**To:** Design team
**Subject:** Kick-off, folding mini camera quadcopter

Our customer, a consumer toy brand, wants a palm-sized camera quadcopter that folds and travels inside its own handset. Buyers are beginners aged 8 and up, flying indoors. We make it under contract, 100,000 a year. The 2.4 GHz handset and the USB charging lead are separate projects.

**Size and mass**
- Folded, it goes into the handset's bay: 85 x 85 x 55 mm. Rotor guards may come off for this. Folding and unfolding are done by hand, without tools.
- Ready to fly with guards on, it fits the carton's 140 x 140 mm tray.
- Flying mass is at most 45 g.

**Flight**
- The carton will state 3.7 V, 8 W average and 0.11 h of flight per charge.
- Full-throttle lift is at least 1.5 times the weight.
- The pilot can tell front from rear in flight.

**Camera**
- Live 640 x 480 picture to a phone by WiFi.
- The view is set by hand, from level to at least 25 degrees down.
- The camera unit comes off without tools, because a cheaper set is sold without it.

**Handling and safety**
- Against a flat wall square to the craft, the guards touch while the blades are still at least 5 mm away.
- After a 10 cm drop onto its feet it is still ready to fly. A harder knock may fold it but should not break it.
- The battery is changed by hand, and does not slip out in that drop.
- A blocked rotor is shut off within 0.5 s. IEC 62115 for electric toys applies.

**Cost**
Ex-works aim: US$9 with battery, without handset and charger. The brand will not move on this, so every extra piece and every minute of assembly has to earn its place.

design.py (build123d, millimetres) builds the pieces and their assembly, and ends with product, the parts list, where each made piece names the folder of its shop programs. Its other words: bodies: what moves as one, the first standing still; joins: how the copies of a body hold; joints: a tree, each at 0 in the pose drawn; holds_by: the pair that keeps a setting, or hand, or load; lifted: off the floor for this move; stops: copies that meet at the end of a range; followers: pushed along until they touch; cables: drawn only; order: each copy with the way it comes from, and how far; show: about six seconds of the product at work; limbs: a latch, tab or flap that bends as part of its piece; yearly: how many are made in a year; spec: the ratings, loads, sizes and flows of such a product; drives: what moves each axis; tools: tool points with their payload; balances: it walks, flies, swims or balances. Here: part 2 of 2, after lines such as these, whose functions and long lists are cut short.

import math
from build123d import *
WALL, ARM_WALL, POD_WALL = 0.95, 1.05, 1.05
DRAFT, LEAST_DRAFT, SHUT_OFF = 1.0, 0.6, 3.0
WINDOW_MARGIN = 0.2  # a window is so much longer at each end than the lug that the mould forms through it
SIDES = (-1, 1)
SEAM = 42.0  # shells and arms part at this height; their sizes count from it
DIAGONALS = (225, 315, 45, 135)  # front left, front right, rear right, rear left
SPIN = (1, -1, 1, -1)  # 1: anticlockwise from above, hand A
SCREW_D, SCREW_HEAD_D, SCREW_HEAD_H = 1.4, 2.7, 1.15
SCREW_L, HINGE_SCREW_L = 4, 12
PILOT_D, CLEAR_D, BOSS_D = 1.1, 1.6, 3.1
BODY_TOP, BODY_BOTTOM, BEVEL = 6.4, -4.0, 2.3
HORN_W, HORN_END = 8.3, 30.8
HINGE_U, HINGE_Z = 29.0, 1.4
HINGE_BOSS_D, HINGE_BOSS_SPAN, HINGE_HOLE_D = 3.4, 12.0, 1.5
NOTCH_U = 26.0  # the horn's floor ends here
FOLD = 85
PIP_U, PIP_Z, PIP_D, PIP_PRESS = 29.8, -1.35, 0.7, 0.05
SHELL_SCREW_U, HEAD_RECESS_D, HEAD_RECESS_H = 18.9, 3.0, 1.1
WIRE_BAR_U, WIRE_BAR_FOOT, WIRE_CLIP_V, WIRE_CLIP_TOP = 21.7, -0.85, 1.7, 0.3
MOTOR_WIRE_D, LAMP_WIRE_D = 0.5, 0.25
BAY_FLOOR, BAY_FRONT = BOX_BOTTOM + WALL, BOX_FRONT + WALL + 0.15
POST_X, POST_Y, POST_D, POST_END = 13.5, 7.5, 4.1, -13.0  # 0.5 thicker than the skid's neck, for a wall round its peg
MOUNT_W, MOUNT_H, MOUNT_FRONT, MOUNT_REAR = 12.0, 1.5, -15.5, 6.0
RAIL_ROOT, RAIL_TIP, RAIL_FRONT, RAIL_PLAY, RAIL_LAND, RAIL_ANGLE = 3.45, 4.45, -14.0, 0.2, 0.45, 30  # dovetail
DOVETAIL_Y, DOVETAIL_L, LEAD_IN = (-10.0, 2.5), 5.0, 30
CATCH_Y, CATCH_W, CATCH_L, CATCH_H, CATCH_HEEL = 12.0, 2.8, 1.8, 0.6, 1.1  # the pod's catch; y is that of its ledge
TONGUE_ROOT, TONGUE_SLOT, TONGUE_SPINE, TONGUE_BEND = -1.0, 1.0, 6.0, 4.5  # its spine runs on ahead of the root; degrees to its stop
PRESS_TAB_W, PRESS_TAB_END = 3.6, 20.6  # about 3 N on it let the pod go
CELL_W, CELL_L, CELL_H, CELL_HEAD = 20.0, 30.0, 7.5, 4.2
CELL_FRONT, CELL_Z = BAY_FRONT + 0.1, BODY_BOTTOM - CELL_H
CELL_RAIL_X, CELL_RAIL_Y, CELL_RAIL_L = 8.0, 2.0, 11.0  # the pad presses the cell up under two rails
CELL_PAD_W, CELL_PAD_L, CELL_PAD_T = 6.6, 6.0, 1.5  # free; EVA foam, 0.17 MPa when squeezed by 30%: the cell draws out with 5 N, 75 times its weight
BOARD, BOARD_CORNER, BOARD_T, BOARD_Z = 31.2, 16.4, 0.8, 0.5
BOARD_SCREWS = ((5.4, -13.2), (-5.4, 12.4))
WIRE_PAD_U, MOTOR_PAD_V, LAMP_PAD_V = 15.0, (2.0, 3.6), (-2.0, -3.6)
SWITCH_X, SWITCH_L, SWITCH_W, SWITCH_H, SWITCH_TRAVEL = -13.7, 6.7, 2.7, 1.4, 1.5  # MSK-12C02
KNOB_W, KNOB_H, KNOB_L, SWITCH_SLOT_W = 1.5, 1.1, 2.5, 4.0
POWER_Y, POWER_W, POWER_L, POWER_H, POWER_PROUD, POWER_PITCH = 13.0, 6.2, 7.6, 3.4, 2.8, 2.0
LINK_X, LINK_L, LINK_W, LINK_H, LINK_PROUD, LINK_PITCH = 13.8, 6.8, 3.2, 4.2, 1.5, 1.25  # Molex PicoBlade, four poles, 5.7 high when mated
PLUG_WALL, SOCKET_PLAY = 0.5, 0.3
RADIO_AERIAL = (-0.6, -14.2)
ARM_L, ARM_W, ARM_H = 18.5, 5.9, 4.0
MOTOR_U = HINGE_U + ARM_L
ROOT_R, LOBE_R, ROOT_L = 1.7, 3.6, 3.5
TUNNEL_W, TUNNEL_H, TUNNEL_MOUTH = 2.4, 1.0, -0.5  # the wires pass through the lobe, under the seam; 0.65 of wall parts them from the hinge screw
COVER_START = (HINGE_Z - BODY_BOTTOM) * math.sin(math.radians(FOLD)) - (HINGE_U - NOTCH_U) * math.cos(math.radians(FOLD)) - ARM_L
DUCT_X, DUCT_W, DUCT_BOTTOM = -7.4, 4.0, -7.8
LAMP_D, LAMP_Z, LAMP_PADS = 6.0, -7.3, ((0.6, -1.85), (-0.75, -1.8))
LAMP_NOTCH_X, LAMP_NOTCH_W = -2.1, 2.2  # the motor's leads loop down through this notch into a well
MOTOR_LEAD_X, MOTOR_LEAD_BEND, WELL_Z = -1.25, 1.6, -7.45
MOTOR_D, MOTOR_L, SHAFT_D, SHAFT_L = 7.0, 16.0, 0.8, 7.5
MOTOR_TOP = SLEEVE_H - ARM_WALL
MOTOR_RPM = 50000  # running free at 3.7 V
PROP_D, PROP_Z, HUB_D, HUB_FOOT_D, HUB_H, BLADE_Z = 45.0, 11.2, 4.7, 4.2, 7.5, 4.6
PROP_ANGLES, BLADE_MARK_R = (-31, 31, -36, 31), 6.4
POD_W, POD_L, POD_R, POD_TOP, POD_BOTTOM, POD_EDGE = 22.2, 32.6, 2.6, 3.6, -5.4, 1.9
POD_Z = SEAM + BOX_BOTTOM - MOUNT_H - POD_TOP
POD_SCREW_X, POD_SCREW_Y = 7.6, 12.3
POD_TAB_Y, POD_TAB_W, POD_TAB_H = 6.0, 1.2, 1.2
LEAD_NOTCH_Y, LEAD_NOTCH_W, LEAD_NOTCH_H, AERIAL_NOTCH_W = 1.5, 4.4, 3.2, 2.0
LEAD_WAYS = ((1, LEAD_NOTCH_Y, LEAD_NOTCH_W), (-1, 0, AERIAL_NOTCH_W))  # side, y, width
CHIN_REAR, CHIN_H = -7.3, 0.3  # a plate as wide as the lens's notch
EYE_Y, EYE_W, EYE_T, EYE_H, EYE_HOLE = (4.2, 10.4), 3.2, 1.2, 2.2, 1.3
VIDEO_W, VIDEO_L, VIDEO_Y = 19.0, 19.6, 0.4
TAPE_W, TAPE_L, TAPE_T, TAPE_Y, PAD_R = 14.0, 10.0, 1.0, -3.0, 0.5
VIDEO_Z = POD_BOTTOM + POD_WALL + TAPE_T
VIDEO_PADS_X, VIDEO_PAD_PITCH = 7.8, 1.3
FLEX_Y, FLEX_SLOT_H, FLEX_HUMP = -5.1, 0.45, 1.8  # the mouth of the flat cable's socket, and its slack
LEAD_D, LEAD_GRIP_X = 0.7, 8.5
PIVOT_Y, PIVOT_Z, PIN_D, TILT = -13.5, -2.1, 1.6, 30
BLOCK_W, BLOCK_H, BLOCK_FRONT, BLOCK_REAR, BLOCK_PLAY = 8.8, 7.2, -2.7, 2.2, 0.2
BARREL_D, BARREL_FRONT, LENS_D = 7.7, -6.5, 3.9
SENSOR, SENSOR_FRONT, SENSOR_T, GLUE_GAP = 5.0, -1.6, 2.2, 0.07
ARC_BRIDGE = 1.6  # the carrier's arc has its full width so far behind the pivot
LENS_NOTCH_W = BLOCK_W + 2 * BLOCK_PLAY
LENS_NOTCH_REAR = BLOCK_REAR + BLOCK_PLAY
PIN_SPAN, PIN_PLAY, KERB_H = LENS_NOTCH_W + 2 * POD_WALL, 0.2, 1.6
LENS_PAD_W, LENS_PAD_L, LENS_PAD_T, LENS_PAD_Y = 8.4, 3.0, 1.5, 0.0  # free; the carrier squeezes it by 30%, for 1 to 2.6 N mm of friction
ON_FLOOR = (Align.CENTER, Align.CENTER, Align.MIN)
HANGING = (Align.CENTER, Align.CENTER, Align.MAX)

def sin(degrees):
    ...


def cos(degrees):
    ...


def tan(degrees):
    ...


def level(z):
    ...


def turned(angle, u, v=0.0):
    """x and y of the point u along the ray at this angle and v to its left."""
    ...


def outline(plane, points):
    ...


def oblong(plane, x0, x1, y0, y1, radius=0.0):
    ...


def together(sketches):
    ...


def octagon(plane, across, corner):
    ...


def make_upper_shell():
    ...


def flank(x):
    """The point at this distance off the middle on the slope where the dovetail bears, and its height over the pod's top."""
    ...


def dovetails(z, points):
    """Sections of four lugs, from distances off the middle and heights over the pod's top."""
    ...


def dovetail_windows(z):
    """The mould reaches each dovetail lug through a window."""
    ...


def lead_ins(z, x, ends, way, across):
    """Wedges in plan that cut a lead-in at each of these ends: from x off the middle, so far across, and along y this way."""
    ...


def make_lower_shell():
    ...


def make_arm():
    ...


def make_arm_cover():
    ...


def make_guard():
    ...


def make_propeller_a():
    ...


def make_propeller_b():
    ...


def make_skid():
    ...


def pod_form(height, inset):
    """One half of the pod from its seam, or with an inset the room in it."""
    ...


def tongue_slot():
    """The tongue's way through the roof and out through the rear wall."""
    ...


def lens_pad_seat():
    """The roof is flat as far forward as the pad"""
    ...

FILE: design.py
def make_pod_top():
    rail_top, tip, box = MOUNT_H - RAIL_PLAY, RAIL_TIP - RAIL_PLAY, POD_TOP + MOUNT_H
    with BuildPart() as pod:
        add(pod_form(POD_TOP, 0))
        add(pod_form(POD_TOP, POD_WALL), mode=Mode.SUBTRACT)
        # Two ribs with dovetail lugs over windows slide into the mount
        extrude(together(oblong(level(POD_TOP), side * (RAIL_ROOT - POD_WALL), side * RAIL_ROOT, RAIL_FRONT, MOUNT_REAR) for side in SIDES), rail_top)
        extrude(dovetails(POD_TOP, [flank(RAIL_ROOT), flank(tip), (tip, rail_top), (RAIL_ROOT, rail_top)]), DOVETAIL_L, dir=(0, 1, 0))
        extrude(together(dovetail_windows(POD_TOP)), -POD_WALL, mode=Mode.SUBTRACT)
        extrude(lead_ins(POD_TOP, RAIL_ROOT, [y - DOVETAIL_L / 2 for y in DOVETAIL_Y], 1, tip - RAIL_ROOT), MOUNT_H, dir=(0, 0, 1), mode=Mode.SUBTRACT)
        extrude(lead_ins(POD_TOP, RAIL_ROOT - 0.55, [RAIL_FRONT], 1, 0.55), MOUNT_H, dir=(0, 0, 1), mode=Mode.SUBTRACT)
        # The catch, on a tongue cut free in the roof, springs into the box's floor; its heel bears under that floor, and a tab behind the pod presses it out
        add(tongue_slot(), mode=Mode.SUBTRACT)
        with BuildSketch(level(POD_TOP - POD_WALL)):
            add(oblong(Plane.XY, -CATCH_W / 2, CATCH_W / 2, TONGUE_ROOT - TONGUE_SPINE, POD_L / 2 + 1))
            add(oblong(Plane.XY, -RAIL_ROOT + POD_WALL, RAIL_ROOT - POD_WALL, TONGUE_ROOT - POD_WALL, TONGUE_ROOT))
            add(oblong(Plane.XY, -PRESS_TAB_W / 2, PRESS_TAB_W / 2, POD_L / 2 + 0.3, PRESS_TAB_END, 1.0))
        extrude(amount=POD_WALL + rail_top)
        front, heel = CATCH_Y - CATCH_L, CATCH_Y + CATCH_HEEL
        catch = [(front, POD_TOP), (front, box - RAIL_PLAY), (CATCH_Y - 0.4, box + CATCH_H), (CATCH_Y, box + CATCH_H), (CATCH_Y, box), (heel, box), (heel, POD_TOP)]
        extrude(outline(Plane.YZ, catch), CATCH_W / 2, both=True)
        # Two ribs hold the leads and the aerial down on the video board's edge, which spares their solder joints
        grips = [oblong(level(VIDEO_Z + BOARD_T + LEAD_D - 0.1), side * LEAD_GRIP_X, side * (LEAD_GRIP_X + POD_WALL), y - width / 2, y + width / 2) for side, y, width in LEAD_WAYS]
        extrude(together(grips), POD_TOP - POD_WALL / 2 - VIDEO_Z - BOARD_T - LEAD_D, taper=-LEAST_DRAFT)
        with GridLocations(2 * POD_SCREW_X, 2 * POD_SCREW_Y, 2, 2):
            Cylinder(CLEAR_D / 2, POD_TOP, align=ON_FLOOR, mode=Mode.SUBTRACT)
        for side in SIDES:
            # Tabs locate the lower half, and two fingers keep the lens carrier's pins in their slots
            wall = POD_W / 2 - POD_WALL
            for y in (-POD_TAB_Y, POD_TAB_Y):
                extrude(oblong(Plane.XY, side * (wall - POD_TAB_W - 0.1), side * (wall + 0.3), y - POD_TAB_W / 2, y + POD_TAB_W / 2), POD_TOP - POD_WALL - 0.5)
                extrude(oblong(level(POD_TOP - POD_WALL - 0.5), side * (wall - POD_TAB_W - 0.1), side * (wall - 0.1), y - POD_TAB_W / 2, y + POD_TAB_W / 2), 0.6)
                extrude(oblong(Plane.XY, side * (wall - POD_TAB_W - 0.1), side * (wall - 0.1), y - POD_TAB_W / 2, y + POD_TAB_W / 2), -POD_TAB_H, taper=SHUT_OFF)
            finger = oblong(level(POD_TOP - POD_WALL), side * LENS_NOTCH_W / 2, side * (PIN_SPAN / 2 + 0.2), PIVOT_Y - PIN_D / 2 + 0.1, PIVOT_Y + PIN_D / 2 - 0.1)
            extrude(finger, PIVOT_Z + PIN_D / 2 + PIN_PLAY - POD_TOP + POD_WALL, taper=LEAST_DRAFT)
        extrude(oblong(Plane.XY, -LENS_NOTCH_W / 2, LENS_NOTCH_W / 2, -POD_L / 2 - 1, -POD_L / 2 + POD_WALL + 0.2), PIVOT_Z + BLOCK_H / 2, mode=Mode.SUBTRACT)
        extrude(lens_pad_seat(), POD_TOP - POD_WALL, mode=Mode.SUBTRACT)
    return pod.part


def lens_notch():
    with BuildPart() as notch:
        extrude(oblong(Plane.XY, 0.06 - LENS_NOTCH_W / 2, LENS_NOTCH_W / 2 - 0.06, -POD_L / 2 - 1, PIVOT_Y + LENS_NOTCH_REAR - 0.04), POD_BOTTOM - 1, taper=-LEAST_DRAFT)
    return notch.part


def lead_notches():
    """The camera's leads leave on one side, its aerial on the other."""
    notches = [oblong(Plane.XY, side * (POD_W / 2 - 2 * POD_WALL), side * (POD_W / 2 + 0.4), y - width / 2, y + width / 2) for side, y, width in LEAD_WAYS]
    with BuildPart() as cut:
        extrude(together(notches), -LEAD_NOTCH_H, taper=SHUT_OFF)
    return cut.part


def eye_windows():
    with BuildPart() as cut:
        extrude(together(oblong(level(POD_BOTTOM + POD_WALL), -EYE_HOLE / 2 - 0.1, EYE_HOLE / 2 + 0.1, y - EYE_T / 2 - WINDOW_MARGIN, y + EYE_T / 2 + WINDOW_MARGIN) for y in EYE_Y), -EYE_H, taper=SHUT_OFF)
    return cut.part


def make_pod_bottom():
    floor = POD_BOTTOM + POD_WALL
    with BuildPart() as pod:
        add(pod_form(POD_BOTTOM, 0))
        extrude(oblong(level(POD_BOTTOM), -LENS_NOTCH_W / 2 + 0.05, LENS_NOTCH_W / 2 - 0.05, PIVOT_Y, CHIN_REAR), -CHIN_H)
        add(pod_form(POD_BOTTOM, POD_WALL), mode=Mode.SUBTRACT)
        # A lug shuts the notch under the catch's tongue, and stops the tongue before it is strained
        stop = POD_TOP - POD_WALL - (POD_L / 2 - TONGUE_ROOT) * tan(TONGUE_BEND)
        extrude(oblong(Plane.XY, -CATCH_W / 2 - TONGUE_SLOT, CATCH_W / 2 + TONGUE_SLOT, POD_L / 2 - POD_WALL, POD_L / 2), stop, taper=SHUT_OFF)
        # The lens carrier's notch, between two cheeks with slots for its pins; a kerb behind it ends the tilt
        cheek, rear = PIN_SPAN / 2, PIVOT_Y + LENS_NOTCH_REAR
        with BuildPart():
            extrude(oblong(Plane.XY, -cheek, cheek, -POD_L / 2, rear - 0.1), floor - 0.1, taper=-LEAST_DRAFT)
            extrude(oblong(level(floor - 0.1), -cheek, cheek, rear - 1, rear + POD_WALL), KERB_H)
            add(pod_form(POD_BOTTOM, POD_WALL / 2), mode=Mode.INTERSECT)
        add(lens_notch(), mode=Mode.SUBTRACT)
        with BuildSketch(Plane.YZ):
            with Locations((PIVOT_Y, PIVOT_Z + PIN_PLAY / 2)):
                Circle((PIN_D + PIN_PLAY) / 2)
                Rectangle(PIN_D + PIN_PLAY, -PIVOT_Z, align=(Align.CENTER, Align.MIN))
        extrude(amount=cheek + 0.1, both=True, mode=Mode.SUBTRACT)
        # Screw bosses
        with Locations(level(floor - 0.3)):
            with GridLocations(2 * POD_SCREW_X, 2 * POD_SCREW_Y, 2, 2):
                Cone(BOSS_D / 2 + 0.05, BOSS_D / 2 - 0.05, POD_TOP - POD_WALL - floor + 0.3, align=ON_FLOOR)
        with Locations(level(POD_TOP - POD_WALL)):
            with GridLocations(2 * POD_SCREW_X, 2 * POD_SCREW_Y, 2, 2):
                Cylinder(PILOT_D / 2, SCREW_L + 1, align=HANGING, mode=Mode.SUBTRACT)
        add(lead_notches(), mode=Mode.SUBTRACT)
        # Two eyes for the aerial, each under a window
        for y in EYE_Y:
            with BuildSketch(Plane.XZ.offset(-y)) as eye:
                add(oblong(Plane.XY, -EYE_W / 2, EYE_W / 2, POD_BOTTOM - EYE_H, POD_BOTTOM))
                fillet(eye.vertices().group_by(Axis.Y)[0], 1.0)
            extrude(amount=EYE_T / 2, both=True)
        add(eye_windows(), mode=Mode.SUBTRACT)
    return pod.part


def module_seat():
    """A square pocket for the camera module's base, open below and above behind it, and a bore for its lens."""
    half = SENSOR / 2 + GLUE_GAP
    with BuildPart() as seat:
        extrude(oblong(Plane.XZ.offset(-SENSOR_FRONT), -half, half, -half, half), SENSOR_FRONT - BLOCK_REAR, taper=-LEAST_DRAFT)
        with BuildSketch(Plane.XZ.offset(-BARREL_FRONT)):
            Circle(LENS_D / 2 + GLUE_GAP)
        extrude(amount=BARREL_FRONT - SENSOR_FRONT, taper=-LEAST_DRAFT)
        for back, z in ((SENSOR_FRONT + SENSOR_T, -BLOCK_H), (ARC_BRIDGE, BLOCK_H)):
            extrude(oblong(Plane.XZ.offset(-back), -half - 0.1, half + 0.1, 0, z), back - BLOCK_REAR)
    return seat.part


def make_lens_carrier():
    with BuildPart() as carrier:
        # The bevel under its back meets the pod's kerb at full tilt; the arc on top runs on the lens pad
        top, stop = BLOCK_H / 2, LENS_NOTCH_REAR
        arc_end = (BLOCK_REAR, math.sqrt(top**2 - BLOCK_REAR**2))
        with BuildSketch(Plane.YZ):
            with BuildLine():
                Polyline((0, top), (BLOCK_FRONT, top), (BLOCK_FRONT, -top), ((stop - top * sin(TILT)) / cos(TILT), -top), (BLOCK_REAR, (BLOCK_REAR * cos(TILT) - stop) / sin(TILT)), arc_end)
                RadiusArc((0, top), arc_end, top)
            make_face()
        extrude(amount=BLOCK_W / 2, both=True)
        with BuildSketch(Plane.XZ.offset(-BLOCK_FRONT)):
            Circle(BARREL_D / 2)
        extrude(amount=BLOCK_FRONT - BARREL_FRONT, taper=DRAFT)
        fillet(carrier.edges().group_by(Axis.Y)[0], 0.6)
        with Locations(Plane.YZ):
            Cylinder(PIN_D / 2, PIN_SPAN)
        add(module_seat(), mode=Mode.SUBTRACT)
    return carrier.part


def make_flight_board():
    with BuildPart() as board:
        extrude(octagon(Plane.XY, BOARD, BOARD_CORNER), BOARD_T)
        with Locations(*BOARD_SCREWS):
            Cylinder(CLEAR_D / 2, BOARD_T, align=ON_FLOOR, mode=Mode.SUBTRACT)
    return board.part


def make_video_board():
    with BuildPart() as board:
        Box(VIDEO_W, VIDEO_L, BOARD_T, align=ON_FLOOR)
    return board.part


def make_lamp_board():
    with BuildPart() as board:
        with BuildSketch():
            Circle(LAMP_D / 2)
            SlotCenterPoint((-LAMP_D / 2, 0), (LAMP_NOTCH_X, 0), LAMP_NOTCH_W, mode=Mode.SUBTRACT)
        extrude(amount=BOARD_T)
    return board.part


def make_foam_tape():
    with BuildPart() as tape:
        extrude(oblong(Plane.XY, -TAPE_W / 2, TAPE_W / 2, -TAPE_L / 2, TAPE_L / 2, PAD_R), TAPE_T)
    return tape.part


def make_lens_pad():
    with BuildPart() as pad:
        extrude(oblong(Plane.XY, -LENS_PAD_W / 2, LENS_PAD_W / 2, -LENS_PAD_L / 2, LENS_PAD_L / 2, PAD_R), LENS_PAD_T)
    return pad.part


def make_cell_pad():
    with BuildPart() as pad:
        extrude(oblong(Plane.XY, -CELL_PAD_W / 2, CELL_PAD_W / 2, -CELL_PAD_L / 2, CELL_PAD_L / 2, PAD_R), CELL_PAD_T)
    return pad.part


# Bought parts


def make_motor():
    """Can, end cap, bearing tube with two bushes and ring magnet; the front face is z = 0."""
    r, bush = MOTOR_D / 2, SHAFT_D / 2 + 0.02
    section = [(bush, 0), (r - 0.3, 0), (r, -0.3), (r, -MOTOR_L), (0, -MOTOR_L), (0, -15), (3.15, -15), (3.15, -0.4), (1.1, -0.4), (1.1, -1.4), (2.45, -1.4), (2.45, -11.4), (bush, -11.4), (bush, -10), (0.7, -10), (0.7, -1.6), (bush, -1.6)]
    with BuildPart() as motor:
        revolve(outline(Plane.XZ, section), Axis.Z)  # without brushes and leads
    return motor.part


def make_motor_rotor():
    """Shaft, commutator and cup winding."""
    r = SHAFT_D / 2
    section = [(0, SHAFT_L), (r - 0.1, SHAFT_L), (r, SHAFT_L - 0.2), (r, -11.8), (2.6, -11.8), (2.6, -1), (3.0, -1), (3.0, -12.8), (0.8, -12.8), (0.8, -14.5), (r, -14.5), (r, -14.95), (0, -14.95)]
    with BuildPart() as rotor:
        revolve(outline(Plane.XZ, section), Axis.Z)
    return rotor.part


def make_camera_module():
    with BuildPart() as module:
        extrude(oblong(Plane.XZ.offset(-SENSOR_FRONT), -SENSOR / 2, SENSOR / 2, -SENSOR / 2, SENSOR / 2), -SENSOR_T)
        with Locations(Plane.XZ.offset(-SENSOR_FRONT)):
            Cylinder(LENS_D / 2, SENSOR_FRONT - BARREL_FRONT - 0.4, align=ON_FLOOR)
        with Locations(Plane.XZ.offset(-BARREL_FRONT - 0.4)):
            Cone(0.7, 1.1, 0.4, align=HANGING, mode=Mode.SUBTRACT)
    return module.part


def make_battery():
    """The pouch and, behind it, its taped protection circuit, as one block"""
    with BuildPart() as cell:
        extrude(oblong(Plane.XZ, -CELL_W / 2, CELL_W / 2, 0, CELL_H, 1.0), -CELL_L - CELL_HEAD)
        fillet(cell.edges().group_by(Axis.Y)[0] + cell.edges().group_by(Axis.Y)[-1], 0.7)
    return cell.part


def make_switch():
    with BuildPart() as switch:
        Box(SWITCH_W, SWITCH_L, SWITCH_H, align=ON_FLOOR)
        with Locations((0, 0, SWITCH_H / 2)):
            Box(SWITCH_W - 0.6, KNOB_W + SWITCH_TRAVEL + 1.4, KNOB_H + 0.06, mode=Mode.SUBTRACT)
            Box(SWITCH_W, KNOB_W + SWITCH_TRAVEL, KNOB_H + 0.06, align=(Align.MAX, Align.CENTER, Align.CENTER), mode=Mode.SUBTRACT)
    return switch.part


def make_switch_knob():
    with BuildPart() as knob:
        Box(SWITCH_W - 0.66, KNOB_W + 1.2, KNOB_H)
        Box(SWITCH_W / 2 + KNOB_L, KNOB_W, KNOB_H, align=(Align.MAX, Align.CENTER, Align.CENTER))
    return knob.part


def socket(width, height, depth):
    """A keyed header that opens along +z, without its pins"""
    with BuildPart() as header:
        Box(width, height, depth, align=ON_FLOOR)
        with Locations((0, 0, 1.2)):
            Box(width - 2 * PLUG_WALL, height - 2 * PLUG_WALL, depth, align=ON_FLOOR, mode=Mode.SUBTRACT)
        with Locations((0, height / 2, 1.2)):
            Box(1.2, 2 * PLUG_WALL, depth, align=ON_FLOOR, mode=Mode.SUBTRACT)
    return header.part


def plug(width, height, depth, proud):
    with BuildPart() as housing:
        with Locations((0, 0, 1.2)):
            Box(width - 2 * PLUG_WALL + 0.02, height - 2 * PLUG_WALL + 0.02, depth - 1.2 + proud, align=ON_FLOOR)
        with Locations((0, height / 2 - PLUG_WALL, 1.6)):
            Box(1.0, 2 * PLUG_WALL, depth - 1.6 + proud, align=ON_FLOOR)
        with Locations((0, 0, depth + proud)):
            Box(width, height - 2 * PLUG_WALL + 0.02, 0.7, align=HANGING)
    return housing.part


def screw(length):
    r, head = SCREW_D / 2, SCREW_HEAD_D / 2
    with BuildPart() as part:
        with BuildSketch(Plane.XZ):
            with BuildLine():
                Polyline((head - 0.5, SCREW_HEAD_H), (0, SCREW_HEAD_H), (0, -length), (0.15, -length), (r, 1.1 - length), (r, 0), (head, 0), (head, SCREW_HEAD_H - 0.5))
                RadiusArc((head, SCREW_HEAD_H - 0.5), (head - 0.5, SCREW_HEAD_H), -0.5)
            make_face()
        revolve(axis=Axis.Z)
        for plane in (Plane.XZ, Plane.YZ):
            extrude(outline(plane, [(-0.85, SCREW_HEAD_H), (-0.25, 0.35), (0.25, 0.35), (0.85, SCREW_HEAD_H)]), 0.18, both=True, mode=Mode.SUBTRACT)
    return part.part


def arm_place(k):
    return Rot(0, 0, DIAGONALS[k]) * Pos(MOTOR_U, 0, SEAM)


def propeller_place(k):
    return arm_place(k) * Pos(0, 0, PROP_Z) * Rot(0, 0, PROP_ANGLES[k] - DIAGONALS[k])


if __name__ == "__main__":
    arm, cover, guard, skid, lamp = make_arm(), make_arm_cover(), make_guard(), make_skid(), make_lamp_board()
    motor, rotor, prop_a, prop_b = make_motor(), make_motor_rotor(), make_propeller_a(), make_propeller_b()
    short_screw, hinge_screw = screw(SCREW_L), screw(HINGE_SCREW_L)
    pod, pivot = Pos(0, 0, POD_Z), Pos(0, PIVOT_Y, POD_Z + PIVOT_Z)
    board_top = SEAM + BOARD_Z + BOARD_T
    power = Pos(0, POWER_Y - POWER_L / 2, SEAM + BOARD_Z - POWER_H / 2) * Rot(-90, 0, 0)
    link = Pos(LINK_X, 0, SEAM + BOARD_Z) * Rot(0, 180, 0) * Rot(0, 0, 90)
    assembly = Compound(children=[
        Pos(0, 0, SEAM) * make_upper_shell(),  # Upper shell-1
        Pos(0, 0, SEAM) * make_lower_shell(),  # Lower shell-1
        *[arm_place(k) * arm for k in range(4)],  # Arm
        *[arm_place(k) * cover for k in range(4)],  # Arm cover
        *[arm_place(k) * guard for k in range(4)],  # Guard
        *[arm_place(k) * Pos(0, 0, MOTOR_TOP) * motor for k in (0, 2)],  # Motor A
        *[arm_place(k) * Pos(0, 0, MOTOR_TOP) * rotor for k in (0, 2)],  # Motor A rotor
        *[arm_place(k) * Pos(0, 0, MOTOR_TOP) * motor for k in (1, 3)],  # Motor B
        *[arm_place(k) * Pos(0, 0, MOTOR_TOP) * rotor for k in (1, 3)],  # Motor B rotor
        *[propeller_place(k) * prop_a for k in (0, 2)],  # Propeller A
        *[propeller_place(k) * prop_b for k in (1, 3)],  # Propeller B
        *[arm_place(k) * Pos(0, 0, LAMP_Z + BOARD_T) * Rot(180, 0, 0) * lamp for k in (0, 1)],  # Front lamp board
        *[arm_place(k) * Pos(0, 0, LAMP_Z + BOARD_T) * Rot(180, 0, 0) * lamp for k in (2, 3)],  # Rear lamp board
        *[arm_place(k) * Pos(-ARM_L, HINGE_BOSS_SPAN / 2, HINGE_Z) * Rot(-90, 0, 0) * hinge_screw for k in range(4)],  # Hinge screw
        *[Rot(0, 0, a) * Pos(POST_X, 0, SEAM + POST_END) * skid for a in (0, 180)],  # Skid
        *[Pos(*turned(a, SHELL_SCREW_U), SEAM + BODY_BOTTOM + HEAD_RECESS_H) * Rot(180, 0, 0) * short_screw for a in DIAGONALS],  # Shell screw
        Pos(0, 0, SEAM + BOARD_Z) * make_flight_board(),  # Flight board-1
        *[Pos(x, y, SEAM + BOARD_Z) * Rot(180, 0, 0) * short_screw for x, y in BOARD_SCREWS],  # Board screw
        Pos(SWITCH_X, 0, board_top) * make_switch(),  # Power switch-1
        Pos(SWITCH_X, SWITCH_TRAVEL / 2, board_top + SWITCH_H / 2) * make_switch_knob(),  # Power switch knob-1
        power * socket(POWER_W, POWER_H, POWER_L),  # Battery socket-1
        power * plug(POWER_W, POWER_H, POWER_L, POWER_PROUD),  # Battery plug-1
        link * socket(LINK_L, LINK_W, LINK_H),  # Camera socket-1
        link * plug(LINK_L, LINK_W, LINK_H, LINK_PROUD),  # Camera plug-1
        Pos(0, CELL_RAIL_Y, SEAM + BAY_FLOOR) * make_cell_pad(),  # Cell pad-1
        Pos(0, CELL_FRONT, SEAM + CELL_Z) * make_battery(),  # Battery-1
        pod * make_pod_top(),  # Pod top-1
        pod * make_pod_bottom(),  # Pod bottom-1
        *[pod * Pos(sx * POD_SCREW_X, sy * POD_SCREW_Y, POD_TOP) * short_screw for sx in SIDES for sy in SIDES],  # Pod screw
        pod * Pos(0, TAPE_Y, VIDEO_Z - TAPE_T) * make_foam_tape(),  # Foam tape-1
        pod * Pos(0, VIDEO_Y, VIDEO_Z) * make_video_board(),  # Video board-1
        pod * Pos(0, PIVOT_Y + LENS_PAD_Y, POD_TOP - POD_WALL - LENS_PAD_T) * make_lens_pad(),  # Lens pad-1
        pivot * make_lens_carrier(),  # Lens carrier-1
        pivot * make_camera_module(),  # Camera module-1
    ])

# One entry for each corner, in the order of DIAGONALS
CORNERS = ("front left", "front right", "rear right", "rear left")
MOTORS = ("Motor A-1", "Motor B-1", "Motor A-2", "Motor B-2")
ROTORS = ("Motor A rotor-1", "Motor B rotor-1", "Motor A rotor-2", "Motor B rotor-2")
PROPELLERS = ("Propeller A-1", "Propeller B-1", "Propeller A-2", "Propeller B-2")
LAMPS = ("Front lamp board-1", "Front lamp board-2", "Rear lamp board-1", "Rear lamp board-2")
UP, DOWN, BEHIND = [0, 0, 1], [0, 0, -1], [0, 1, 0]
WHITE = "#f3f3ee plastic"


def at(k, u, v, z):
    """A point by corner k: out along its diagonal, to the left of it and over the seam."""
    return [*turned(DIAGONALS[k], u, v), SEAM + z]


def moulded(folder, material="ABS"):
    return {"folder": folder, "material": material, "finish": WHITE}


def coreless(way, grams, finish):
    return {"bought": f"coreless brushed DC motor 0716, 3.7 V 4.8 W, {MOTOR_RPM} rpm, {way}", "material": "steel", "finish": finish, "grams": grams}


def wire(d, finish, corners):
    """A lead along straight runs between corners (body, point), with a bend of three diameters' radius at each."""
    points, through = [Vector(*p) for _, p in corners], []
    ways = [(b - a).normalized() for a, b in zip(points, points[1:])]
    for n, ((body, _), point) in enumerate(zip(corners, points)):
        before, after = ways[max(n - 1, 0)], ways[min(n, len(ways) - 1)]
        leg = 3.1 * d * tan(before.get_angle(after) / 2)
        stations = [(point - before * leg, before), (point + after * leg, after)] if leg > 0.25 else [(point, (before + after).normalized())]
        through += [[body, [round(v, 3) for v in p], [round(v, 3) for v in way]] for p, way in stations]
    return {"d": d, "finish": f"{finish} plastic", "through": through}


def arm_wire(k, d, finish, pad_v, side, row, lane, end):
    """Flat from its land under the flight board, past the screw boss, through the bar's notch, over a hump of slack for the fold, through the lobe, along the cover and down its duct."""
    clip, z = side * (WIRE_CLIP_V + (row - 0.5) * d), -TUNNEL_H / 2
    fixed = [(WIRE_PAD_U, pad_v, BOARD_Z - d / 2), (SHELL_SCREW_U, side * (BOSS_D / 2 + 0.45 + row * d), 0), (WIRE_BAR_U - WALL / 2, clip, 0), (WIRE_BAR_U + WALL, clip, 0), (NOTCH_U - 1.4, lane, 1.6)]
    moving = [(HINGE_U - ROOT_R + 0.1, lane, z), (MOTOR_U + COVER_START, lane, z), *[(MOTOR_U + x, y, height) for x, y, height in [(end[0][0], lane, z), *end]]]
    return wire(d, finish, [("frame", at(k, *p)) for p in fixed] + [(f"{CORNERS[k]} arm", at(k, *p)) for p in moving])


def arm_wires(k):
    """The motor's leads leave its end cap downward and loop up into the duct; the lamp's wires pass under the motor and drop onto their pads."""
    colours = ("black", "white") if SPIN[k] > 0 else ("blue", "red")
    cap, turn, duct = MOTOR_TOP - MOTOR_L, MOTOR_LEAD_X - 2 * MOTOR_LEAD_BEND, DUCT_X + 2.2
    low, under = cap - MOTOR_LEAD_BEND, cap - 0.14
    return [
        *[arm_wire(k, MOTOR_WIRE_D, colours[n], MOTOR_PAD_V[n], 1, n, lane, [(turn, lane, low), (MOTOR_LEAD_X, lane, low), (MOTOR_LEAD_X, lane, cap)]) for n, lane in enumerate((0.02, 0.55))],
        *[arm_wire(k, LAMP_WIRE_D, "#b5651d", LAMP_PAD_V[n], -1, n, lane, [(duct, lane, under), (LAMP_NOTCH_X, lane, under), (*LAMP_PADS[n], under), (*LAMP_PADS[n], LAMP_Z + BOARD_T)])
          for n, lane in enumerate((-0.4, -0.67))],
    ]


def on_frame(*points):
    return [("frame", p) for p in points]


def battery_lead(finish, x):
    cell_end, plug_end = CELL_FRONT + CELL_L + CELL_HEAD, POWER_Y + POWER_L / 2 + POWER_PROUD
    low, high = SEAM + CELL_Z + 2.5, SEAM + BOARD_Z - POWER_H / 2
    return wire(1.0, finish, on_frame((x - 5, cell_end, low), (x - 5, cell_end + 4.6, low), (x, cell_end + 4.6, high), (x, plug_end, high)))


def camera_lead(finish, n):
    plug_y, pad_y, pad_z = (n - 0.5) * LINK_PITCH, LEAD_NOTCH_Y + n * VIDEO_PAD_PITCH, POD_Z + VIDEO_Z + BOARD_T + LEAD_D / 2
    plug_end = SEAM + BOARD_Z - LINK_H - LINK_PROUD
    loop = [(LINK_X, plug_y, plug_end), (LINK_X, plug_y, plug_end - 3), (LINK_X + 3, plug_y, pad_z - 4.6), (POD_W / 2 + 0.4, pad_y, pad_z), (VIDEO_PADS_X, pad_y, pad_z)]
    return wire(LEAD_D, finish, on_frame(*loop))


def video_aerial():
    pad_z, eye_z, out = POD_Z + VIDEO_Z + BOARD_T + LEAD_D / 2, POD_Z + POD_BOTTOM - EYE_HOLE / 2, -POD_W / 2 - 1.4
    return wire(LEAD_D, "black", on_frame((-VIDEO_PADS_X, 0, pad_z), (out, 0, pad_z), (out, -2.5, eye_z - 0.2), (-4, -2.5, eye_z), (0, 1, eye_z), (0, POD_L / 2 + 1, eye_z)))


def radio_aerial():
    (x, y), top = RADIO_AERIAL, SEAM + BOARD_Z + BOARD_T
    return wire(0.5, "grey", on_frame((x, y, top), (x, y, top + 2.4), (x + 6, y + 6, top + 2.8), (x + 6, y + 26, top + 2.8)))

def camera_flex():
    """The module's flat cable, 5 wide with a tail of 5.4, given by its thickness: over a hump of slack, then level into its flip-lock socket"""
    back, z, slot = PIVOT_Y + SENSOR_FRONT + SENSOR_T, POD_Z + PIVOT_Z, POD_Z + VIDEO_Z + BOARD_T + FLEX_SLOT_H
    return wire(0.15, "#b5651d", [("lens", (0, back, z)), ("lens", (0, back + 1.4, z)), *on_frame((0, back + 3.4, z + FLEX_HUMP), (0, FLEX_Y - 2.2, slot), (0, FLEX_Y + 0.5, slot))])


def cheek(k, side):
    """One of the lower shell's sprung cheeks, which bends outward from where the floor ends."""
    corners = [turned(DIAGONALS[k], u, side * v) for u in (NOTCH_U + 1.5, HORN_END + 0.1) for v in (ARM_W / 2 - PIP_PRESS, HORN_W / 2 + 0.1)]
    box = [[pick(c[0] for c in corners), pick(c[1] for c in corners), z] for pick, z in ((min, BODY_BOTTOM - 0.1), (max, 0.1))]
    return {"name": f"{CORNERS[k]} cheek {SIDES.index(side) + 1}", "of": "Lower shell-1", "box": box, "at": at(k, NOTCH_U, side * (HORN_W - WALL) / 2, PIP_Z), "axis": [0, 0, side], "range": [0, 4.6]}


SWITCH = "slide switch MSK-12C02, 12 V 0.05 A, 2.5 mm handle"

product = {
    "name": "Folding mini camera quadcopter (toy drone)",
    "yearly": 100000,
    "pieces": {
        "Upper shell": moulded("upper_shell"),
        "Lower shell": moulded("lower_shell"),
        "Arm": moulded("arm"),
        "Arm cover": moulded("arm_cover", "PP"),
        "Guard": moulded("guard", "PP"),
        "Propeller A": moulded("propeller_a", "PP"),
        "Propeller B": moulded("propeller_b", "PP"),
        "Skid": moulded("skid", "PP"),
        "Pod top": moulded("pod_top"),
        "Pod bottom": moulded("pod_bottom"),
        "Lens carrier": moulded("lens_carrier"),
        "Flight board": {"folder": "flight_board", "material": "FR4", "finish": "green plastic"},
        "Video board": {"folder": "video_board", "material": "FR4", "finish": "green plastic"},
        "Front lamp board": {"folder": "front_lamp_board", "material": "FR4", "finish": "#cdbd4a plastic"},
        "Rear lamp board": {"folder": "rear_lamp_board", "material": "FR4", "finish": "#cdbd4a plastic"},
        "Foam tape": {"folder": "foam_tape", "material": "foam", "finish": "black foam"},
        "Cell pad": {"folder": "cell_pad", "material": "foam", "finish": "black foam"},
        "Lens pad": {"folder": "lens_pad", "material": "foam", "finish": "black foam"},
        "Motor A": coreless("anticlockwise", 2.2, "nickel"),
        "Motor A rotor": coreless("anticlockwise", 0.5, "steel"),
        "Motor B": coreless("clockwise", 2.2, "nickel"),
        "Motor B rotor": coreless("clockwise", 0.5, "steel"),
        "Battery": {"bought": "lithium-polymer battery 752030, 3.7 V 0.25 Ah 25C, with protection circuit", "finish": "#d9c02c plastic", "grams": 7},
        "Battery socket": {"bought": "BT2.0 battery socket, 2 poles, 9 A", "material": "PA6", "finish": "white plastic", "grams": 0.13},
        "Battery plug": {"bought": "BT2.0 battery plug, 2 poles, 9 A", "material": "PA6", "finish": "white plastic", "grams": 0.1},
        "Camera socket": {"bought": "Molex PicoBlade header 53047-0410, 4 poles", "material": "PA6", "finish": "#ece8d8 plastic", "grams": 0.08},
        "Camera plug": {"bought": "Molex PicoBlade plug 51021-0400, 4 poles", "material": "PA6", "finish": "#ece8d8 plastic", "grams": 0.06},
        "Power switch": {"bought": SWITCH, "finish": "steel", "grams": 0.06},
        "Power switch knob": {"bought": SWITCH, "finish": "#b9a866 plastic", "grams": 0.01},
        "Camera module": {"bought": "camera module GC0308, 640 x 480, with lens and flexible cable, 2.8 V 0.07 W", "finish": "black plastic", "grams": 0.2},
        "Hinge screw": {"bought": f"TAPPING {SCREW_D}x{HINGE_SCREW_L}"},
        "Shell screw": {"bought": f"TAPPING {SCREW_D}x{SCREW_L}"},
        "Board screw": {"bought": f"TAPPING {SCREW_D}x{SCREW_L}"},
        "Pod screw": {"bought": f"TAPPING {SCREW_D}x{SCREW_L}"},
    },
    "bodies": {
        "frame": ["Upper shell-1", "Lower shell-1"],
        **{f"{c} arm": [f"Arm-{k + 1}", f"Arm cover-{k + 1}", f"Guard-{k + 1}", MOTORS[k], LAMPS[k]] for k, c in enumerate(CORNERS)},
        **{f"{c} propeller": [ROTORS[k], PROPELLERS[k]] for k, c in enumerate(CORNERS)},
        "lens": ["Lens carrier-1", "Camera module-1"],
        "knob": ["Power switch knob-1"],
    },
    "joins": [
        *[[MOTORS[k], f"Arm-{k + 1}", "press"] for k in range(4)],
        *[[f"Arm cover-{k + 1}", f"Arm-{k + 1}", "snap"] for k in range(4)],
        *[[LAMPS[k], f"Arm cover-{k + 1}", "press"] for k in range(4)],
        *[[f"Guard-{k + 1}", f"Arm cover-{k + 1}", "press"] for k in range(4)],
        *[[PROPELLERS[k], ROTORS[k], "press"] for k in range(4)],
        *[[f"Skid-{n}", "Lower shell-1", "press"] for n in (1, 2)],
        *[[part, "Flight board-1", "solder"] for part in ("Power switch-1", "Battery socket-1", "Camera socket-1")],
        # The two plugs are held by their sprung contacts and pull out by hand
        ["Battery plug-1", "Battery socket-1", "press"],
        ["Camera plug-1", "Camera socket-1", "press"],
        ["Cell pad-1", "Lower shell-1", "glue"],
        ["Battery-1", "Lower shell-1", "rests"],  # the cell pad presses it under the bay's rails, and friction holds it there
        ["Lens pad-1", "Pod top-1", "glue"],
        ["Pod top-1", "Lower shell-1", "snap"],
        ["Foam tape-1", "Pod bottom-1", "glue"],
        ["Video board-1", "Foam tape-1", "glue"],
        ["Camera module-1", "Lens carrier-1", "glue"],
    ],
    "joints": [
        *[{"name": f"{c} fold", "type": "hinge", "on": "frame", "moves": f"{c} arm", "at": at(k, HINGE_U, 0, HINGE_Z), "axis": [*turned(DIAGONALS[k], 0, 1), 0], "range": [0, FOLD],
           "holds_by": [f"Arm-{k + 1}", "Lower shell-1"], "lifted": True} for k, c in enumerate(CORNERS)],
        *[{"name": f"{c} rotor", "type": "hinge", "on": f"{c} arm", "moves": f"{c} propeller", "at": at(k, MOTOR_U, 0, MOTOR_TOP), "axis": UP} for k, c in enumerate(CORNERS)],
        {"name": "lens tilt", "type": "hinge", "on": "frame", "moves": "lens", "at": [0, PIVOT_Y, POD_Z + PIVOT_Z], "axis": [1, 0, 0], "range": [0, TILT], "holds_by": ["Lens carrier-1", "Lens pad-1"]},
        {"name": "power", "type": "slide", "on": "frame", "moves": "knob", "at": [SWITCH_X, 0, SEAM + BOARD_Z + BOARD_T + SWITCH_H / 2], "axis": [0, -1, 0], "range": [0, SWITCH_TRAVEL], "holds_by": ["Power switch knob-1", "Power switch-1"]},
    ],
    "stops": [
        *[{"joint": f"{c} fold", "at": 0, "between": [f"Arm-{k + 1}", "Upper shell-1"]} for k, c in enumerate(CORNERS)],
        *[{"joint": f"{c} fold", "at": FOLD, "between": [f"Arm cover-{k + 1}", "Lower shell-1"]} for k, c in enumerate(CORNERS)],
        {"joint": "lens tilt", "at": 0, "between": ["Lens carrier-1", "Pod top-1"]},
        {"joint": "lens tilt", "at": TILT, "between": ["Lens carrier-1", "Pod bottom-1"]},
        *[{"joint": "power", "at": end, "between": ["Power switch knob-1", "Power switch-1"]} for end in (0, SWITCH_TRAVEL)],
    ],
    "limbs": [{"name": "pod catch", "of": "Pod top-1", "box": [[-(CATCH_W + TONGUE_SLOT) / 2, TONGUE_ROOT, POD_TOP - POD_WALL - 0.2], [(CATCH_W + TONGUE_SLOT) / 2, PRESS_TAB_END + 0.2, POD_TOP + MOUNT_H + 1]],
               "at": [0, TONGUE_ROOT, POD_Z + POD_TOP - POD_WALL / 2], "axis": [-1, 0, 0], "range": [0, TONGUE_BEND]},
              *[cheek(k, side) for k in range(4) for side in SIDES]],
    "followers": [{"joint": cheek(k, side)["name"], "between": [cheek(k, side)["name"], f"Arm-{k + 1}"], "toward": -1} for k in range(4) for side in SIDES],
    # Speed is the free speed and peak the stall torque. Each rotor lifts 10 g at 20,400 rpm and 0.45 mN m in a hover, and 18 g at 27,500 rpm and 0.8 mN m at full throttle.
    "drives": [{"joint": f"{c} rotor", "by": [MOTORS[k], ROTORS[k]], "rated": 0.0006, "peak": 0.0018, "speed": MOTOR_RPM * 6} for k, c in enumerate(CORNERS)],
    "tools": [{"on": "Camera module-1", "at": [0, PIVOT_Y + BARREL_FRONT + 0.4, POD_Z + PIVOT_Z], "payload_kg": 0}],
    "balances": True,
    # Rails: cell, 3.7 V and 6.25 A at most, by the BT2.0 plug to the flight board; the slide switch works its high-side MOSFET, which cuts every load.
    # The cell gives 2.4 A in a hover and 5.6 A at full throttle. A shunt under each motor's MOSFET lets the controller hold that motor to 1.45 A by its pulse width, so that starts and throttle steps
    # draw 6.2 A at most, and stop all four when one has shown no back EMF for 0.2 s (a blocked rotor warms by 3 K). The cell's protection circuit is ordered to trip at 8 A, under the plug's 9 A, for shorts.
    # Switched 3.7 V: each motor (1.0 A rated, 1.3 A at full throttle, 2.8 A stalled if unlimited) by two wires from its own low-side MOSFET; four lamps (5 mA each) by two wires each from a fifth;
    # the video board (0.25 A, 0.35 from a sagging cell) by the red and black camera leads, with the shutter signal on the white one.
    # 3.0 V, 30 mA, from the flight board's regulator: controller, inertial sensor and radio.
    # 3.3 V, 0.2 A (0.5 at most), from the video board's regulator, behind a step-up converter that holds 3.66 V however the cell sags: the WiFi chip with its JPEG encoder. 2.8 V, 25 mA, from that: the camera, by the flexible cable.
    "cables": [
        *[cable for k in range(4) for cable in arm_wires(k)],
        battery_lead("red", -POWER_PITCH / 2), battery_lead("black", POWER_PITCH / 2),
        camera_lead("red", -1), camera_lead("white", 0), camera_lead("black", 1),
        video_aerial(), radio_aerial(), camera_flex(),
    ],
    "order": [
        *[step for k, c in enumerate(CORNERS) for step in (
            {"group": f"{c} cup", "steps": [{"put": [f"Arm cover-{k + 1}"]}, {"put": [LAMPS[k]], "from": UP, "travel": 14}]},
            {"group": f"{c} arm", "steps": [{"put": [f"Arm-{k + 1}"]}, {"put": [MOTORS[k], ROTORS[k]], "from": DOWN, "travel": 24}, {"put": [f"@{c} cup"], "from": DOWN, "travel": 12}]})],
        {"group": "flight board", "steps": [
            {"put": ["Flight board-1"]},
            {"put": ["Power switch-1", "Power switch knob-1"], "from": UP, "travel": 5},
            {"put": ["Battery socket-1", "Camera socket-1"], "from": DOWN, "travel": 8}]},
        {"group": "lens", "steps": [{"put": ["Lens carrier-1"]}, {"put": ["Camera module-1"], "from": BEHIND, "travel": 12}]},
        {"group": "pod lid", "steps": [{"put": ["Pod top-1"]}, {"put": ["Lens pad-1"], "from": DOWN, "travel": 10}]},
        # The flat cable is locked in its socket while the lens is still in the hand
        {"group": "pod", "steps": [
            {"put": ["Pod bottom-1"]},
            {"put": ["Foam tape-1"], "from": UP, "travel": 12},
            {"put": ["Video board-1"], "from": UP, "travel": 12},
            {"put": ["@lens"], "from": UP, "travel": 12},
            {"put": ["@pod lid"], "from": UP, "travel": 10},
            {"put": [f"Pod screw-{n}" for n in range(1, 5)], "from": UP, "travel": 8}]},
        {"group": "bay", "steps": [{"put": ["Lower shell-1"]}, {"put": ["Cell pad-1"], "from": UP, "travel": 16}]},
        {"put": ["Upper shell-1"]},
        *[step for k, c in enumerate(CORNERS) for step in (
            {"put": [f"@{c} arm"], "from": DOWN, "travel": 25},
            {"put": [f"Hinge screw-{k + 1}"], "from": [*turned(DIAGONALS[k], 0, 1), 0], "travel": 14})],
        {"put": ["@flight board"], "from": DOWN, "travel": 16},
        {"put": ["Board screw-1", "Board screw-2"], "from": DOWN, "travel": 14},
        # The board is programmed and the arms' sixteen wires are laid in the bars' notches and soldered flat on its open side here; wires have no step of their own
        {"put": ["@bay"], "from": DOWN, "travel": 16},
        {"put": [f"Shell screw-{n}" for n in range(1, 5)], "from": DOWN, "travel": 20},
        {"put": ["@pod"], "from": BEHIND, "travel": 62},
        {"put": ["Camera plug-1"], "from": DOWN, "travel": 28},
        {"put": ["Skid-1", "Skid-2"], "from": DOWN, "travel": 20},
        {"put": [f"Guard-{n}" for n in range(1, 5)], "from": UP, "travel": 24},
        {"put": list(PROPELLERS), "from": UP, "travel": 10},
        {"put": ["Battery-1"], "from": BEHIND, "travel": 36},
        {"put": ["Battery plug-1"], "from": BEHIND, "travel": 14},
    ],
    "show": [
        {"move": {f"{c} fold": 72 for c in CORNERS}, "seconds": 1.2},
        {"move": {f"{c} fold": 0 for c in CORNERS}, "seconds": 1.2},
        {"move": {"power": SWITCH_TRAVEL, "lens tilt": 25}, "seconds": 0.6},
        {"light": True, "seconds": 0.3},
        {"move": {f"{c} rotor": SPIN[k] * 2880 for k, c in enumerate(CORNERS)}, "seconds": 3, "steady": True},
    ],
    "spec": {"grams": 37, "size": [124, 124, None], "volts": 3.7, "watts": 8, "run_hours": 0.11},
}
